We supply builders of withdrawable 36 kV switchgear. They need a spout bushing: the insulating socket that one arm of the circuit breaker plugs into, complete with its live contact and outgoing terminal. Positions below are from the arm's centreline and the rear mounting face.

1. Rated 36 kV, 50 Hz. Withstand 100 kV, impulse 185 kV, partial discharge under 10 pC.
2. Carry 1,250 A continuously without forced cooling, 25 kA for 3 s and 63 kA peak.
3. Creepage from live metal to any earthed fixing: at least 810 mm.
4. Spouts stand side by side at 300 mm pitch. The air path between bare live parts of neighbours must be at least 320 mm, round any barrier.
5. The breaker's tulip contact grips a round contact 49 ±0.1 mm across over its last 25 mm. The nose stands 356 mm in front of the rear face. The arm needs a clear opening of 190 mm for the first 180 mm from the mouth, then 140 mm down to the nose.
6. The mouth ends 660 ±1 mm in front of the rear face, where the shutter runs.
7. The partition is stepped. Its front mounting face is 538 mm ahead of the rear one. Each takes three M12 bolts at 120 mm pitch: the front row, from in front, 365 mm to the busbar side of the centreline; the rear row, from behind, 173 mm to the other. Side by side, the spouts must close the wall; it needn't be gas-tight.
8. A copper dropper, 80 mm wide with four M12 bolts on a 40 mm square, arrives from the busbar side. The builder cuts and bends it to suit.
9. Bear 10 kN sideways at the contact's seat without breaking.
10. Mass at most 42 kg.
11. The contact can be replaced from the breaker side with hand tools.
12. 6,000 a year, at a middle price: reliability first, no luxury.

We have machining, presswork, plating, joining, and resin casting and moulding, with suppliers of porcelain, forgings, extrusions, rubber and fasteners.

## Design

**A stepped wall with a live socket in it**

The pitch decides more than the voltage does. At 300 mm between centrelines, two bare terminals can't be 320 mm apart in a straight line, however narrow I make them. So each terminal needs insulating barriers, and the air path must be led round them.

The mechanical loads are 10 kN sideways at the seat and the fault force on the contact. With 63 kA in neighbouring phases and about 0.55 m of contact and arm, that force is 2 × 10⁻⁷ × 63,000² × 0.55 / 0.3, or about 1.5 kN.

I could make a plain tube and bolt it into separate insulating sheets. But the wall steps by 538 mm, so that needs three sheets per phase, with joints that leak along their faces and more metal fixings near the live parts. I choose one casting: a tube 236 mm across with a Z-shaped flange. A front plate reaches the busbar-side bolts, a web runs down each side of the tube, and a rear plate reaches the other row. The plates are 21 mm thick at their sides and thicker in the middle. Their side edges are half laps, which overlap the next spout by 8 mm with 1 mm of play.

Porcelain insulates well, but it is fired above copper's melting point, so the buried metal would have to be cemented in later, with air pockets round it. Thermoplastic would sink and form voids in a wall 38 mm thick. Silica-filled epoxy can be cast round the metal in one go.

**Getting the current out sideways**

The mouth is 216 mm across and still over 212 mm where it starts to narrow. The contact chamber is 160 mm across at its top and about 159 mm at the nose. A 27 mm cross wall closes it. In front of that wall a low pedestal carries the contact set.

A copper branch bar, 80 × 10 mm, lies on the pedestal and leaves through a slot in the tube wall. The round contact stands on it, 110 mm tall: 236 to the seat, 10 of bar and 110 of contact give the 356 mm. That length also keeps the slot well behind the tulip's fingertips, which leaves solid wall around them.

The bar's full section is about 778 mm², or 1.6 A/mm². Across two terminal holes it is 508 mm². Even if all the current crossed there, that is 2.5 A/mm², and 25 kA for 3 s would warm it by about 45 K. The contact is bored 40 mm at the nose to sink the screw head, which leaves 629 mm², or 2.0 A/mm².

Round the bar's outer end I put a shroud with 12 mm walls. Its two cheeks run out to 357 mm from the centreline; the bar stops at 285. The path from bar to bar is 83 mm to the cheek's end, 166 mm across both cheeks and the gap, and 83 mm back: 332 mm, or about 330 once the edges are rounded. The roof and floor stop at 245 mm to open up the terminal. Barrier shelves stand above and below the slot; the rear one is shorter, to clear the terminal's bolts and a socket.

**Keeping the field out of the air**

The tulip belongs to the breaker, so I can't round its finger edges, and they would stand in air facing earth. A larger chamber gives little, because the pitch limits the tube. Instead I bury a live screen in the chamber wall, at contact potential, so that the air round the fingertips is almost free of field and the resin takes the stress.

The screen is perforated copper, 188 mm across and 114 mm long. It starts above the slot and reaches 43 mm past the nose. A 4 mm wire ring rounds off each rim. Three wire leads tie it to the contact's insert and carry it in the mould; three small epoxy spacers centre it on the mould's core. The rings leave 22 mm of resin toward the outside. The leads are the nearest to the bore, with 8.7 mm.

The price is that the screens of two phases are only 108 mm apart. I come back to that below.

The bar's edges are half round, for the same reason. Sheds at the mouth, ribs on tube and shroud, and a neck round the slot lengthen the leakage paths.

**Joints that don't lean on resin**

Resin creeps under a screw. So the inserts under the bar stand 1 mm proud of the pedestal, and the bar bears on brass only. One M16 × 120 screw clamps contact and bar to a 45 mm insert. It enters the insert by 25.7 mm, 1.6 diameters. At 140 Nm it pulls about 140 / (0.2 × 0.016) = 44 kN. The fault force acts 100 mm above the insert's face, a moment of 150 Nm; the joint's edge starts to unload at 44 kN × 6.5 mm, about 290 Nm. The long screw and a conical washer keep the load on through heat cycles. An M12 screw stops the bar from swinging.

**Casting it**

At 6,000 a year, some 25 each working day, open casting would tie up many moulds for hours. Automatic pressure gelation sets the part far sooner and feeds the shrinkage under pressure. The mould halves part on the tube's mid-plane, and cores draw from mouth, rear and shroud. So the sheds taper from 8 to 4 mm, and the front plate rises 12 mm to a ridge at the parting line, then ramps down to a flat strip for the bolts. All threads sit in brass inserts with blind holes, which keep the resin out.

The inserts and contact are turned, and the contact and bar silver plated. The bar is sawn from round-edged stock, milled at the ends and drilled. The screen is punched flat, rolled and welded; rings and leads are bent wire; the spacers are pressed. Screws and washers are bought.

First the leads are soldered into the contact insert, then screen and rings are soldered on, and the spacers glued in. This set and the seven M12 inserts go into the mould. After casting, post-cure and electrical test, the bar slides in through the slot and gets its M12 screw at 45 Nm. The contact follows through the mouth.

**Check against the brief**

1. Voltage, impulse and discharge: missed, for want of a filling in the flange lap. The close screens stress the 1 mm air gap in the flange lap. I estimate 6.5 kV/mm there at 185 kV, and 5 at the peak of 100 kV. Both are above the 4.5 or so at which such a gap breaks down, so it may discharge in both withstand tests, with two solid walls still in series. This is the main risk. Before release, a soft silicone rubber filling must take the air out of the lap beside the screens; the model that follows doesn't have it. A plain strip won't do: solid rubber hardly yields in so thin a gap, and the gap varies with the play in the bolt holes. I still have to work out a filling that follows the gap as the spouts are bolted up, traps no bubbles and lets a single spout come out again. Then three spouts side by side must pass the voltage tests with it in place.
2. Current: densities as above; temperature rise and fault current to be tested. I expect about 25 W of loss.
3. Creepage: not shown yet; about 825 mm by estimate. The margin is thin, so the shortest path must be traced on the model before the mould is made, then measured on the first castings.
4. Air path: open. The bar alone gives about 330 mm, provided that the builder sleeves the dropper right up to the outer bolt heads; I have still to ask for that. A bare dropper at the bar's end would bring it just under 320. The path from the outer bolts and nuts over the cheeks' front edges must also be worked out, and the cheeks made taller if it falls short.
5. Tulip and arm: met at nominal size; the ±0.1 is to be measured after plating. The contact is 49 mm, its nose at 356, and the openings are at least 212 and 158 mm.
6. Mouth: 660 mm nominal; the ±1 is to be measured after post-cure.
7. Partition: met. The faces are 538 mm apart, each with three M12 inserts at 120 mm pitch, 365 and 173 mm from the centreline, and the 8 mm laps close the wall.
8. Dropper: met, with a bar 80 mm wide and four 13.5 mm holes on a 40 mm square, but the inner bolts sit 20 mm inside the shroud's roof and floor, so they go in first.
9. Side load: to be tested. As a beam between the two faces, the front row takes 10 × 236 / 538 = 4.4 kN. At 247 mm from the tube that bends the plate in its own plane at about 3.7 MPa, taken as 21 × 290 mm throughout, which is low for filled epoxy. The stress in the resin round the contact insert, where the load enters, is still to be calculated.
10. Mass: met, 37.5 kg.
11. Contact replacement: met, with one screw and a long key through the mouth.
12. Price: not costed, which has to be done before release. The buried screen set adds hand soldering to every casting.

design.py (build123d, millimetres) builds the pieces and their assembly, and ends with product, the parts list, where each made piece names the folder of its shop programs. Its other words: bodies: what moves as one, the first standing still; joins: how the copies of a body hold; order: each copy with the way it comes from, and how far; stands: false if it is held, hung or bolted down; mounted: what a wall, door or bench holds; part_of: the larger machine; yearly: how many are made in a year; spec: the ratings, loads, sizes and flows of such a product; tools: tool points with their payload.

FILE: design.py
"""Cast epoxy spout for 36 kV withdrawable switchgear, with its screen and a 1250 A contact set."""
from math import hypot, radians, tan

from build123d import *
from build123d.topology import SkipClean, topo_explore_connected_faces


RATED_KV = 36

# Tube and sheds
HEIGHT, TUBE_R, MOUTH_R, LIP_R = 660, 118, 108, 4
SHED_OUT, SHED_ROOT, SHED_TIP, SHED_PITCH = 17, 8, 4, 18
SHED_BLEND, SHED_SINK = 3, 0.2  # root radius, and how far it runs into the wall
SHED_BANDS = [(572, 5), (409, 3), (56, 3)]  # lowest shed, count
BLEND_R, SHROUD_BLEND_R, EDGE_R, ROOT_R, DRAFT = 12, 7, 3, 2, 2

# Inside of the tube
CHAMBER_R, CHAMBER_Z, FLARE_Z = 80, 420, 465  # contact chamber and its lead-in
WALL_Z, SKIRT_Z, SKIRT_R, CORE_DRAFT, CORE_R = 215, 188, 105, 0.5, 5  # cross wall and the skirt behind it
SEAT_Z, SEAT_W, SEAT_L, SEAT_PROUD, BAR_SCREW_X = 236, 72, 106, 1, 45  # pedestal under the bar
BOSS_Z = 170  # boss over the contact insert's buried end
SLOT_W, SLOT_H, SLOT_Z = 100, 42, 243  # way out for the bar
NECK_END, NECK_T = 138, 6  # neck round the slot, for 810 of creepage

# Z flange. Each skin is (z on the upper plate, x on the web, z on the lower plate).
PHASE_PITCH, LAP, LAP_PLAY = 300, 10, 1
LAND_Z, UPPER_END, LOWER_END = 538, 385, -199
FRONT_SKIN, LAP_SKIN, BACK_SKIN = (LAND_Z, -14, 24), (528, 1, 14), (517, 17, 3)
FRONT_RIDGE, BACK_RIDGE = (550, -18, 29), (512, 21, 0.5)  # the skins at the parting line
RIDGE_HALF, RAMP_X, RAMP_FOOT_X = 142, 330, 342
UPPER_ROW_X, LOWER_ROW_X, INSERT_PITCH = 365, -173, 120
BEAD_R, BEAD_H, BEAD_ROOT = 16, 26, 10
PAD_R, PAD_H = 23, 7

# Shroud
SHROUD_Z, SHROUD_W, SHROUD_H, SHROUD_END, SHROUD_WALL = 236, 158, 205, 357, 12
ROOF_END, ROOF_CROWN, CROWN_R, COVE_R = 245, 4.5, 150, 2.5
RIB_X, RIB_COUNT = 176, 3
SHELF_GAP, SHELF_T, SHELF_W, SHELF_END = 87, 7, 112, 232
LOWER_SHELF_END = 205  # lets the terminal's bolts and a socket pass

# Inserts: diameter, length, thread, pitch, thread depth, drilled depth, radius of the buried end
INSERT = (26, 34, 12, 1.75, 25, 29, 3)
CONTACT_INSERT = (45, 52, 16, 2, 34, 40, 5)
COLLAR, COLLAR_STEP, GROOVE_W, GROOVE_DEPTH = 4, 3, 9, 1
DRILL_ANGLE, JIG_DRILL_ANGLE, CHAMFER = 140, 118, 0.5

# Screen. In the mould three leads carry it, and three resin spacers centre it on the chamber's core.
SCREEN_R, SCREEN_T, SCREEN_Z, SCREEN_H = 94, 0.6, 285, 114
MESH_HOLE, MESH_PITCH, MESH_ROWS, MESH_COLUMNS = 10, 12, 8, 48
MESH_Z = (SCREEN_H - (MESH_ROWS - 1) * MESH_PITCH) / 2
HOOP_ARCS = 3 * MESH_COLUMNS  # arcs round the screen and its rings; their butt seams are drawn shut
WIRE_D, WIRE_BED = 4, 0.03  # rings bed on the sheet's rims, and leads on its inner face
LEAD_Z, LEAD_BEND, LEAD_SOCKET, LEAD_JOGGLE, LEAD_LAP = 202, 15, 8, 8, 12
LEAD_R, LEAD_LAP_R = SCREEN_R - WIRE_D - 0.5, SCREEN_R - (SCREEN_T + WIRE_D) / 2 + WIRE_BED  # inside the ring, then out to the sheet
SPACER_D, SPACER_FOOT_D, SPACER_L, PEG_D, PEG_L = 6, 5, 14.5, 3, 2  # each foot is 0.1 tight on the core
JOINT_PLAY = 0.1  # for solder and glue
LEAD_PLACES = [Rot(0, 0, 60 + 120 * i) for i in range(3)]  # astride the bar slot

CONTACT_D, CONTACT_L, NOSE_R, NOSE_IN_R = 49, 110, 3, 1  # fixed contact 49 for a 1250 A tulip
CONTACT_BORE, CONTACT_FOOT, M16_CLEAR, M12_CLEAR = 40, 80, 17, 13.5
BAR_W, BAR_T, BAR_CORNER_R = 80, 10, 20  # all edges are half round, against corona
BAR_START_X, BAR_END_X = -30, 285  # over 320 of air round the cheeks to the next phase
PAD_HOLES = [(BAR_END_X - back, y) for back in (20, 60) for y in (-20, 20)]  # bar end 80
SCREW_M16, SCREW_M12 = (16, 120, 14), (12, 35, 10)  # thread, length, key
WASHER_M12 = (13, 37, 3)  # bore, outside, thickness
SPRING_M16, SPRING_M12 = (17, 39, 4), (13, 29, 3)  # the same for conical washers DIN 6796
SPRING_RISE, SPRING_LAND = 0.3, 2  # the cone that is left when tightened, and the rims that bear

BOTTOM = (Align.CENTER, Align.CENTER, Align.MIN)
TOP = (Align.CENTER, Align.CENTER, Align.MAX)
SHROUD_PLANE = Plane((0, 0, SHROUD_Z), x_dir=(0, 1, 0), z_dir=(1, 0, 0))
ROW = (-INSERT_PITCH, 0, INSERT_PITCH)
UPPER_PLACES = [Pos(UPPER_ROW_X, y, LAND_Z) for y in ROW]
LOWER_PLACES = [Pos(LOWER_ROW_X, y, 0) * Rot(180, 0, 0) for y in ROW]
INSERT_PLACES = [*UPPER_PLACES, *LOWER_PLACES, Pos(BAR_SCREW_X, 0, SEAT_Z)]
RING_PLACES = [Pos(0, 0, SCREEN_Z + z) for z in (WIRE_BED - WIRE_D / 2, SCREEN_H + WIRE_D / 2 - WIRE_BED)]
LEAD_PATH = [(CONTACT_INSERT[0] / 2 - COLLAR_STEP - LEAD_SOCKET, LEAD_Z), (LEAD_R, LEAD_Z), (LEAD_R, SCREEN_Z),
             (LEAD_LAP_R, SCREEN_Z + LEAD_JOGGLE), (LEAD_LAP_R, SCREEN_Z + LEAD_JOGGLE + LEAD_LAP)]
SOCKET_PLACES = [place * Pos(LEAD_PATH[0][0] + LEAD_SOCKET, 0, LEAD_Z - SEAT_Z) * Rot(0, 90, 0) for place in LEAD_PLACES]
EYE_PLACES = [place * Pos(SCREEN_R - SCREEN_T / 2, 0, SCREEN_H / 2) * Rot(0, 90, 0) for place in LEAD_PLACES]
SPACER_PLACES = [Pos(0, 0, SCREEN_Z) * place for place in EYE_PLACES]
BAR_HOLES = [(0, 0, M16_CLEAR), (BAR_SCREW_X, 0, M12_CLEAR), *((x, y, M12_CLEAR) for x, y in PAD_HOLES)]
BAR_TOP = SEAT_Z + BAR_T


def zed(y, front, back, front_r=BLEND_R, back_r=BLEND_R, end_r=0):
    """The flange's section at y, between two skins, with the radius of each skin's inside corner and of its ends."""
    with BuildSketch(Plane.XZ.offset(-y)) as section:
        skins = [[(UPPER_END, upper), (web, upper), (web, lower), (LOWER_END, lower)] for upper, web, lower in (front, back)]
        Polygon(*skins[0], *skins[1][::-1], align=None)
        for corner, radius in ((skins[0][1], LIP_R), (skins[0][2], front_r), (skins[1][1], back_r), (skins[1][2], LIP_R)):
            fillet(section.vertices().sort_by_distance(corner)[0], radius)
        if end_r:
            fillet([corner for end in (0, -1) for corner in section.vertices().group_by(Axis.X)[end]], end_r)
    return section.sketch


def flange():
    """Two plates and the web between them, with opposite half laps for the neighbouring phases."""
    side = (PHASE_PITCH - LAP) / 2
    with BuildPart() as swell:  # draft from the parting line, ramped down to the flat land
        loft([zed(y, *skins, end_r=EDGE_R / 2) for y, skins in (
            (-RIDGE_HALF, (FRONT_SKIN, BACK_SKIN)),
            (0, (FRONT_RIDGE, BACK_RIDGE, 2 * BLEND_R, 2 * BLEND_R)),
            (RIDGE_HALF, (FRONT_SKIN, BACK_SKIN)))], ruled=True)
        with Locations((RAMP_X, 0, LAND_Z)), Locations((0, 0, 0), (UPPER_ROW_X - RAMP_X, 0, -2 * EDGE_R)):
            Box(UPPER_END, PHASE_PITCH, BEAD_H, align=(Align.MIN, Align.CENTER, Align.MIN), mode=Mode.SUBTRACT)
        with BuildSketch(Plane.YZ.offset(RAMP_X)) as gable:
            Polygon((-RIDGE_HALF, LAND_Z), (RIDGE_HALF, LAND_Z), (0, FRONT_RIDGE[0]), align=None)
        loft([gable.sketch.face(), Vertex(RAMP_FOOT_X, 0, LAND_Z)], ruled=True)
    with BuildPart() as plates:
        extrude(zed(0, FRONT_SKIN, BACK_SKIN), side, both=True)
        extrude(zed(-side, FRONT_SKIN, LAP_SKIN, back_r=LIP_R), LAP - LAP_PLAY, dir=(0, -1, 0))
        under_lap = (LAP_SKIN[0] - LAP_PLAY, LAP_SKIN[1] + LAP_PLAY, LAP_SKIN[2] - LAP_PLAY)
        extrude(zed(side, under_lap, BACK_SKIN, front_r=LIP_R), LAP - LAP_PLAY, dir=(0, 1, 0))
        fillet(sharp_edges(plates.part), EDGE_R)
        add(swell.part)
    return plates.part


def sharp_edges(part, inside=False):
    """The sharp outside edges of a part, or its sharp inside corners."""
    sharp = []
    for edge in part.edges():
        point = edge @ 0.5
        a, b = (Face(face).normal_at(point) for face in topo_explore_connected_faces(edge, part))
        if a.dot(b) < 0.5 and part.solid().is_inside(point + (a - b) / 10) == inside:
            sharp.append(edge)
    return sharp


def bead():
    """The round rib that buries a row of inserts, rooted in a plate whose face is z = 0."""
    with BuildPart() as half:
        with BuildSketch(Plane.XZ) as section, Locations((0, -BEAD_ROOT)):
            Rectangle(BEAD_R, BEAD_ROOT + BEAD_H, align=Align.MIN)
            fillet(section.vertices().sort_by_distance((BEAD_R, BEAD_H))[0], BEAD_R - 1)
        revolve(axis=Axis.Z)
        extrude(section.sketch, INSERT_PITCH + BEAD_R, dir=(0, 1, 0))
        mirror(about=Plane.YZ)
    with BuildPart() as rib:
        add(Pos(0, -INSERT_PITCH, 0) * Rot(DRAFT, 0, 0) * half.part)
        split(bisect_by=Plane.XZ)
        mirror(about=Plane.XZ)
    return rib.part


def shed():
    """Section of a shed or rib that stands out along +x from a wall at x = 0."""
    with BuildSketch() as section:
        with BuildLine():
            tip = SHED_OUT - SHED_TIP / 2
            flank = Polyline((-SHED_TIP / 2, 0), (-SHED_TIP / 2, SHED_ROOT), (-SHED_SINK, SHED_ROOT), (-SHED_SINK, SHED_ROOT / 2), (tip, SHED_TIP / 2))
            mirror(flank, Plane.XZ)
            TangentArc((tip, SHED_TIP / 2), (tip, -SHED_TIP / 2), tangent=flank % 1)
        make_face()
        fillet(section.vertices().sort_by_distance((0, 0)).filter_by(lambda v: abs(abs(v.Y) - SHED_ROOT / 2) < 0.01), SHED_BLEND)
    return section.sketch


def crowned(width, height, crown):
    """A section of the shroud: flat sides, with top and bottom drafted from a soft ridge."""
    with BuildSketch() as section:
        w, h = width / 2, height / 2
        Polygon((w, -h), (w, h), (0, h + crown), (-w, h), (-w, -h), (0, -h - crown), align=None)
        fillet(section.vertices().group_by(Axis.X)[1], CROWN_R)
    return section.sketch


def shroud():
    """Two cheeks, with a shorter roof and floor."""
    with BuildPart() as box:
        extrude(SHROUD_PLANE * crowned(SHROUD_W, SHROUD_H, ROOF_CROWN), SHROUD_END)
        for height, depth in ((SHROUD_H - 2 * SHROUD_WALL, SHROUD_END), (2 * SHROUD_H, SHROUD_END - ROOF_END)):
            with BuildSketch(SHROUD_PLANE.offset(SHROUD_END)):
                Rectangle(SHROUD_W - 2 * SHROUD_WALL, height)
            extrude(amount=-depth, taper=CORE_DRAFT, mode=Mode.SUBTRACT)
        fillet([edge for edge in sharp_edges(box.part) if edge.center().X > 1], EDGE_R)
        fillet([edge for edge in sharp_edges(box.part, inside=True) if edge.length > TUBE_R], COVE_R)
    return box.part


def shroud_rib():
    """A rib over the roof and under the floor, which runs out into the cheeks."""
    width = SHROUD_W - 2 * (SHED_OUT + SHED_SINK)
    crown = ROOF_CROWN * width / SHROUD_W
    with BuildSketch(SHROUD_PLANE) as root:
        add(crowned(width, SHROUD_H + 2 * (ROOF_CROWN - crown), crown))
        fillet(root.vertices().filter_by(lambda v: abs(v.X) > width / 4), EDGE_R)
    with BuildPart() as rib:
        sweep(Pos(0, width / 2, SHROUD_Z) * Rot(0, 0, 90) * shed(), root.sketch.wire())
        with Locations((0, 0, SHROUD_Z)):
            Box(SHED_PITCH, SHROUD_W, SHROUD_H - SHROUD_WALL, mode=Mode.SUBTRACT)
    return rib.part


def shelf(end):
    """A barrier plate that stands out from the tube, free of the cheeks."""
    with BuildPart() as plate:
        with BuildSketch(Plane.YZ.offset(end)):
            Rectangle(SHELF_W, SHELF_T)
        extrude(amount=CHAMBER_R - end, taper=-CORE_DRAFT)
        fillet(plate.edges().filter_by(lambda e: e.center().X > TUBE_R), EDGE_R)
    return plate.part


def roots(part, y):
    """The upright edges at which a wall meets the tube, about y to each side."""
    lines = part.edges().filter_by(lambda e: abs((e @ 1 - e @ 0).Z) > SHROUD_H / 2)
    return [e for e in lines if abs(hypot(e.center().X, e.center().Y) - TUBE_R) < 0.01 and abs(abs(e.center().Y) - y) < 2]


def insert_blank(size):
    """A knurled slug below z = 0, with a sealing collar, an anchor groove and a rounded end."""
    d, length, *_, end_r = size
    with BuildPart() as blank:
        with BuildSketch(Plane.XZ) as section:
            Rectangle(d / 2 - COLLAR_STEP, length, align=(Align.MIN, Align.MAX))
            fillet(section.vertices().sort_by_distance((d, -length))[0], end_r)
            Rectangle(d / 2, COLLAR, align=(Align.MIN, Align.MAX))
            with Locations((d / 2 - COLLAR_STEP, -COLLAR)):
                Rectangle(GROOVE_DEPTH, GROOVE_W, align=Align.MAX, mode=Mode.SUBTRACT)
        revolve(axis=Axis.Z)
    return blank.part


def drilled(d, depth, angle=DRILL_ANGLE):
    """A blind hole below z = 0, with the drill's point."""
    with BuildPart() as hole:
        with BuildSketch(Plane.XZ):
            Polygon((0, 0), (0, -depth - d / 2 / tan(radians(angle / 2))), (d / 2, -depth), (d / 2, 0), align=None)
        revolve(axis=Axis.Z)
    return hole.part


def make_insert(size=INSERT):
    _, _, thread, pitch, thread_depth, drill_depth, _ = size
    with BuildPart() as insert:
        add(insert_blank(size))
        add(drilled(round(thread - pitch, 1), drill_depth), mode=Mode.SUBTRACT)
        CounterSinkHole(thread / 2, thread / 2 + CHAMFER, thread_depth, 90)
    return insert.part


def make_contact_insert():
    insert, socket = make_insert(CONTACT_INSERT), drilled(WIRE_D + JOINT_PLAY, LEAD_SOCKET, JIG_DRILL_ANGLE)
    with BuildPart() as seat:
        add(insert)
        with Locations(SOCKET_PLACES):
            add(socket, mode=Mode.SUBTRACT)
    return seat.part


def hoop(section):
    """A thin section rolled to the screen's radius, in short true arcs."""
    with BuildPart() as arc:
        revolve((Plane.XZ * Pos(SCREEN_R, 0) * section).faces(), Axis.Z, 360 / HOOP_ARCS)
    with SkipClean(), BuildPart() as rolled:
        with Locations([Rot(0, 0, 360 * i / HOOP_ARCS) for i in range(HOOP_ARCS)]):
            add(arc.part, clean=False)
    return rolled.part


def make_screen():
    sheet = hoop(Rectangle(SCREEN_T, SCREEN_H, align=(Align.CENTER, Align.MIN)))
    opening = Cylinder(MESH_HOLE / 2, MESH_HOLE, rotation=(0, 90, 0))
    eye = Cylinder((PEG_D + JOINT_PLAY) / 2, PEG_L)
    with SkipClean(), BuildPart() as screen:
        add(sheet, clean=False)
        with PolarLocations(SCREEN_R, MESH_COLUMNS, 180 / MESH_COLUMNS):
            with Locations([(0, 0, MESH_Z + row * MESH_PITCH) for row in range(MESH_ROWS)]):
                add(opening, clean=False, mode=Mode.SUBTRACT)
        with Locations(EYE_PLACES):
            add(eye, clean=False, mode=Mode.SUBTRACT)
    return screen.part


def make_screen_ring():
    return hoop(Circle(WIRE_D / 2))


def make_screen_lead(play=0):
    with BuildPart() as lead:
        with BuildLine(Plane.XZ):
            FilletPolyline(*LEAD_PATH, radius=LEAD_BEND)
        with BuildSketch(Plane.YZ.offset(LEAD_PATH[0][0])), Locations((0, LEAD_Z)):
            Circle((WIRE_D + play) / 2)
        sweep()
    return lead.part


def make_screen_spacer(play=0):
    """An epoxy pin on the screen's field-free side: its peg is glued into the screen, and its foot bears on the core."""
    with BuildPart() as spacer:
        with Locations((0, 0, -SPACER_L)):
            Cone(SPACER_FOOT_D / 2, SPACER_D / 2, SPACER_L + play, align=BOTTOM)
        Cylinder((PEG_D + play) / 2, PEG_L, align=BOTTOM)
    return spacer.part


def make_body():
    rib, insert_room = shroud_rib(), insert_blank(INSERT)
    screen_set = [Pos(0, 0, SEAT_Z) * insert_blank(CONTACT_INSERT), *(place * make_screen_lead(JOINT_PLAY) for place in LEAD_PLACES),
                  *(place * make_screen_spacer(JOINT_PLAY) for place in SPACER_PLACES),
                  *(place * make_screen_ring() for place in RING_PLACES), Pos(0, 0, SCREEN_Z) * make_screen()]
    with BuildPart() as ring:
        revolve((Plane.XZ * Pos(TUBE_R, 0) * shed()).faces(), Axis.Z)
    with BuildPart() as body:
        # Tube, shroud and flange, blended where they meet
        with Locations(Pos(0, 0, -2 * BLEND_R) * Rot(0, 0, 180)):
            Cylinder(TUBE_R, HEIGHT + 2 * BLEND_R, align=BOTTOM)
        add(shroud())
        fillet(roots(body.part, SHROUD_W / 2), SHROUD_BLEND_R)
        fillet(roots(body.part, SHROUD_W / 2 - SHROUD_WALL - ROOT_R), ROOT_R)
        add(flange())
        fillet(roots(body.part, TUBE_R), BLEND_R)
        split(bisect_by=Plane.XY)

        # Sheds and ribs
        with Locations([Pos(0, 0, z + i * SHED_PITCH) * Rot(0, 0, 180) for z, count in SHED_BANDS for i in range(count)]):
            add(ring.part)
        with Locations([(RIB_X + i * SHED_PITCH, 0, 0) for i in range(RIB_COUNT)]):
            add(rib)

        # Barrier shelves above and below the bar
        for side, end in ((1, SHELF_END), (-1, LOWER_SHELF_END)):
            add(Pos(0, 0, SHROUD_Z + side * (SHELF_GAP + SHELF_T) / 2) * shelf(end))
            fillet(body.edges(Select.NEW), EDGE_R)

        # Beads behind the inserts, and a flat pad round each lower one
        for place in (Pos(UPPER_ROW_X, 0, BACK_SKIN[0]) * Rot(180, 0, 0), Pos(LOWER_ROW_X, 0, FRONT_SKIN[2])):
            add(place * bead())
            fillet(body.edges(Select.NEW), ROOT_R)
        with Locations(LOWER_PLACES):
            Cone(PAD_R + 1, PAD_R, PAD_H, align=TOP)

        # Mouth, contact chamber and rear skirt
        draft = tan(radians(CORE_DRAFT))
        with BuildSketch(Plane.XZ) as cores:
            Polygon((0, WALL_Z), (CHAMBER_R - draft * (CHAMBER_Z - WALL_Z), WALL_Z), (CHAMBER_R, CHAMBER_Z),
                    (MOUTH_R - draft * (HEIGHT - FLARE_Z), FLARE_Z), (MOUTH_R, HEIGHT), (0, HEIGHT), align=None)
            Polygon((0, 0), (SKIRT_R, 0), (SKIRT_R - draft * SKIRT_Z, SKIRT_Z), (SEAT_W / 2, SKIRT_Z),
                    (SEAT_W / 2 - CORE_R, BOSS_Z), (0, BOSS_Z), align=None)
            fillet(cores.vertices().filter_by(lambda v: v.X > 1 and 1 < v.Y < HEIGHT - 1), CORE_R)
        revolve(axis=Axis.Z, mode=Mode.SUBTRACT)
        fillet(body.faces().filter_by(Plane.XY).sort_by(Axis.Z)[-1].edges(), LIP_R)
        fillet(body.edges().filter_by(GeomType.CIRCLE).filter_by(lambda e: abs(e.radius - SKIRT_R) < 0.01 and e.center().Z < 1), EDGE_R)

        # Neck, bar slot and pedestal
        with BuildSketch(Plane.YZ.offset(NECK_END)), Locations((0, SLOT_Z)):
            RectangleRounded(SLOT_W + 2 * NECK_T, SLOT_H + 2 * NECK_T, BLEND_R + NECK_T)
        extrude(amount=CHAMBER_R - NECK_END, taper=-CORE_DRAFT)
        fillet(body.edges(Select.NEW), ROOT_R)
        with BuildSketch(Plane.YZ.offset(NECK_END)), Locations((0, SLOT_Z)):
            RectangleRounded(SLOT_W, SLOT_H, BLEND_R)
        extrude(amount=BAR_SCREW_X - NECK_END, taper=CORE_DRAFT, mode=Mode.SUBTRACT)
        fillet(body.edges().filter_by(lambda e: abs(e.center().X - NECK_END) < 0.01), ROOT_R)
        with BuildSketch(Plane.XY.offset(WALL_Z)):
            SlotCenterPoint(((SEAT_L - SEAT_W) / 2, 0), (0, 0), SEAT_W)
        extrude(amount=SEAT_Z - SEAT_PROUD - WALL_Z, taper=DRAFT)
        fillet(body.edges(Select.LAST).filter_by(Plane.XY), EDGE_R)

        # Room of the cast-in pieces; that of each lead and peg has the size of its hole
        with Locations(INSERT_PLACES):
            add(insert_room, mode=Mode.SUBTRACT)
        with SkipClean():
            for metal in screen_set:
                add(metal, clean=False, mode=Mode.SUBTRACT)
    return body.part


def make_fixed_contact():
    with BuildPart() as contact:
        Cylinder(CONTACT_D / 2, CONTACT_L, align=BOTTOM)
        fillet(contact.edges().sort_by(Axis.Z)[-1], NOSE_R)
        chamfer(contact.edges().sort_by(Axis.Z)[0], CHAMFER)
        with Locations((0, 0, CONTACT_L)):
            CounterBoreHole(M16_CLEAR / 2, CONTACT_BORE / 2, CONTACT_L - CONTACT_FOOT)
        fillet(contact.edges().group_by(Axis.Z)[-1].sort_by(SortBy.RADIUS)[0], NOSE_IN_R)
    return contact.part


def make_branch_bar():
    with BuildPart() as bar:
        with BuildSketch() as flat, Locations(((BAR_START_X + BAR_END_X) / 2, 0)):
            RectangleRounded(BAR_END_X - BAR_START_X - BAR_T, BAR_W - BAR_T, BAR_CORNER_R - BAR_T / 2)
        extrude(amount=BAR_T)
        with BuildSketch(Plane.YZ):
            with BuildLine():
                edge = CenterArc(((BAR_W - BAR_T) / 2, BAR_T / 2), BAR_T / 2, -90, 180)
                Line(edge @ 1, edge @ 0)
            make_face()
        sweep(path=flat.sketch.wire())
        for x, y, d in BAR_HOLES:
            with Locations(Pos(x, y, BAR_T), Pos(x, y, 0) * Rot(180, 0, 0)):
                CounterSinkHole(d / 2, d / 2 + CHAMFER, BAR_T, 90)
    return bar.part


def make_screw(d, length, key):
    """ISO 4762 socket cap screw."""
    with BuildPart() as screw:
        Cylinder(0.75 * d, d, align=BOTTOM)
        Cylinder(d / 2, length, align=TOP)
        chamfer([screw.edges().sort_by(Axis.Z)[i] for i in (0, -1)], 0.6)
        with BuildSketch(Plane.XY.offset(d)):
            RegularPolygon(key / 2, 6, major_radius=False)
        extrude(amount=-0.55 * d, mode=Mode.SUBTRACT)
    return screw.part


def make_washer(bore, outside, thickness):
    with BuildPart() as washer:
        Cylinder(outside / 2, thickness, align=BOTTOM)
        Hole(bore / 2)
    return washer.part


def make_spring_washer(bore, outside, thickness):
    """DIN 6796 conical washer as tightened, its outer rim on z = 0."""
    inner, outer, top = bore / 2, outside / 2, thickness + SPRING_RISE
    with BuildPart() as washer:
        with BuildSketch(Plane.XZ):
            Polygon((inner, SPRING_RISE), (outer - SPRING_LAND, 0), (outer, 0), (outer, thickness), (inner + SPRING_LAND, top), (inner, top), align=None)
        revolve(axis=Axis.Z)
    return washer.part


if __name__ == "__main__":
    insert, screen_ring, screen_lead, screen_spacer = make_insert(), make_screen_ring(), make_screen_lead(), make_screen_spacer()
    on_foot, on_washer = Pos(0, 0, BAR_TOP + CONTACT_FOOT), Pos(BAR_SCREW_X, 0, BAR_TOP + WASHER_M12[2])
    assembly = Compound(children=[
        Location() * make_body(),  # Body-1
        *[place * insert for place in INSERT_PLACES],  # Insert
        Pos(0, 0, SEAT_Z) * make_contact_insert(),  # Contact insert-1
        Pos(0, 0, SCREEN_Z) * make_screen(),  # Screen-1
        *[place * screen_ring for place in RING_PLACES],  # Screen ring
        *[place * screen_lead for place in LEAD_PLACES],  # Screen lead
        *[place * screen_spacer for place in SPACER_PLACES],  # Screen spacer
        Pos(0, 0, SEAT_Z) * make_branch_bar(),  # Branch bar-1
        Pos(0, 0, BAR_TOP) * make_fixed_contact(),  # Fixed contact-1
        on_foot * make_spring_washer(*SPRING_M16),  # Contact spring washer-1
        on_foot * Pos(Z=SPRING_M16[2] + SPRING_RISE) * make_screw(*SCREW_M16),  # Contact screw-1
        Pos(BAR_SCREW_X, 0, BAR_TOP) * make_washer(*WASHER_M12),  # Bar washer-1
        on_washer * make_spring_washer(*SPRING_M12),  # Bar spring washer-1
        on_washer * Pos(Z=SPRING_M12[2] + SPRING_RISE) * make_screw(*SCREW_M12),  # Bar screw-1
    ])

INSERTS = [f"Insert-{i + 1}" for i in range(len(INSERT_PLACES))]
LEADS = [f"Screen lead-{i + 1}" for i in range(len(LEAD_PLACES))]
SPACERS = [f"Screen spacer-{i + 1}" for i in range(len(SPACER_PLACES))]
SCREEN_SET = ["Contact insert-1", *LEADS, "Screen-1", "Screen ring-1", "Screen ring-2", *SPACERS]
UP, DOWN = [0, 0, 1], [0, 0, -1]

product = {
    "name": "Epoxy spout bushing, 36 kV 1250 A",
    "yearly": 6000,
    "part_of": "withdrawable 36 kV switchgear panel",
    "pieces": {
        "Body": {"folder": "body", "material": "cast epoxy", "finish": "#9c2f18 plastic"},
        "Insert": {"folder": "insert", "material": "brass C360", "finish": "brass"},
        "Contact insert": {"folder": "contact_insert", "material": "brass C360", "finish": "brass"},
        "Screen": {"folder": "screen", "material": "copper ETP", "finish": "copper"},
        "Screen ring": {"folder": "screen_ring", "material": "copper ETP", "finish": "copper"},
        "Screen lead": {"folder": "screen_lead", "material": "copper ETP", "finish": "copper"},
        "Screen spacer": {"folder": "screen_spacer", "material": "epoxy moulding compound", "finish": "#9c2f18 plastic"},
        "Branch bar": {"folder": "branch_bar", "material": "copper ETP", "finish": "silver"},
        "Fixed contact": {"folder": "fixed_contact", "material": "copper ETP", "finish": "silver"},
        "Contact screw": {"bought": "ISO4762 M16x120", "finish": "zinc steel"},
        "Contact spring washer": {"bought": "conical spring washer M16, DIN 6796, 17 x 39 x 4, zinc flake", "material": "spring steel", "finish": "zinc steel", "grams": 30},
        "Bar screw": {"bought": "ISO4762 M12x35", "finish": "zinc steel"},
        "Bar washer": {"bought": "large or penny washer ISO7093 M12, 37 x 3, zinc steel", "material": "mild steel", "finish": "zinc steel", "grams": 22},
        "Bar spring washer": {"bought": "conical spring washer M12, DIN 6796, 13 x 29 x 3, zinc flake", "material": "spring steel", "finish": "zinc steel", "grams": 12},
    },
    "bodies": {"spout": ["Body-1"]},
    "joins": [
        *[["Body-1", copy, "overmould"] for copy in INSERTS + SCREEN_SET],
        *[[wire, "Screen-1", "solder"] for wire in ("Screen ring-1", "Screen ring-2", *LEADS)],  # tin-silver, by iron; melts above the cure heat
        *[[lead, "Contact insert-1", "solder"] for lead in LEADS],  # tin-silver, by torch
        *[[spacer, "Screen-1", "glue"] for spacer in SPACERS],  # a drop of the casting resin
    ],
    "order": [
        {"group": "screen", "steps": [
            {"put": ["Contact insert-1"]},
            *[{"put": [lead], "from": list(place.x_axis.direction), "travel": TUBE_R} for lead, place in zip(LEADS, LEAD_PLACES)],
            {"put": ["Screen-1"], "from": UP, "travel": SCREEN_H},
            {"put": ["Screen ring-1"], "from": DOWN, "travel": SCREEN_H},
            {"put": ["Screen ring-2"], "from": UP, "travel": 20},
            *[{"put": [spacer], "path": [list(-SPACER_L * place.x_axis.direction), [0, 0, SCREEN_H]]} for spacer, place in zip(SPACERS, LEAD_PLACES)],
        ]},
        {"put": ["@screen", *INSERTS]},  # degreased and blasted; the inserts go on pins of the mould, the spacers over its core
        {"put": ["Body-1"], "from": [0, 1, 0], "travel": PHASE_PITCH},
        {"put": ["Branch bar-1"], "from": [1, 0, 0], "travel": UPPER_END - BAR_START_X},
        *[{"put": [copy], "from": UP, "travel": HEIGHT - WALL_Z} for copy in (
            "Bar washer-1", "Bar spring washer-1", "Bar screw-1",
            "Fixed contact-1", "Contact spring washer-1", "Contact screw-1")],  # M12 45 Nm, M16 140 Nm
    ],
    "stands": False,  # bolted in with its axis level
    "mounted": INSERTS[:6],  # on two offset faces of the partition
    "spec": {
        "size": [UPPER_END - LOWER_END, None, HEIGHT],
        "volts": 1000 * RATED_KV, "amps": 1250, "hz": 50, "ka": 25, "bil_kv": 185, "watts_lost": 25, "grams": 37500, "cooling": "AN",
        "mates": [["Fixed contact-1", "fixed contact 49"], ["Branch bar-1", "bar end 80"], *[[copy, "M12"] for copy in INSERTS[:6]]],
        "swap": {"pull": UP, "grip": "Fixed contact-1", "release": "Contact screw-1", "live": False, "tools": True},
        # One bending rating of 10 kN, stated for the insert that takes it and for the body that carries it
        "loads": [{"on": "Contact insert-1", "newtons": 10000, "way": [0, 1, 0], "at": [0, 0, SEAT_Z]},
                  {"on": "Body-1", "newtons": 10000, "way": [0, 1, 0], "at": [0, -TUBE_R, SEAT_Z]},
                  # The tulip's side force in a fault: 63 kA peak at the phase pitch, on 0.55 m of contact and arm
                  {"on": "Fixed contact-1", "newtons": 1500, "way": [0, 1, 0], "at": [0, -CONTACT_D / 2, BAR_TOP + CONTACT_L - 20]}],
    },
}
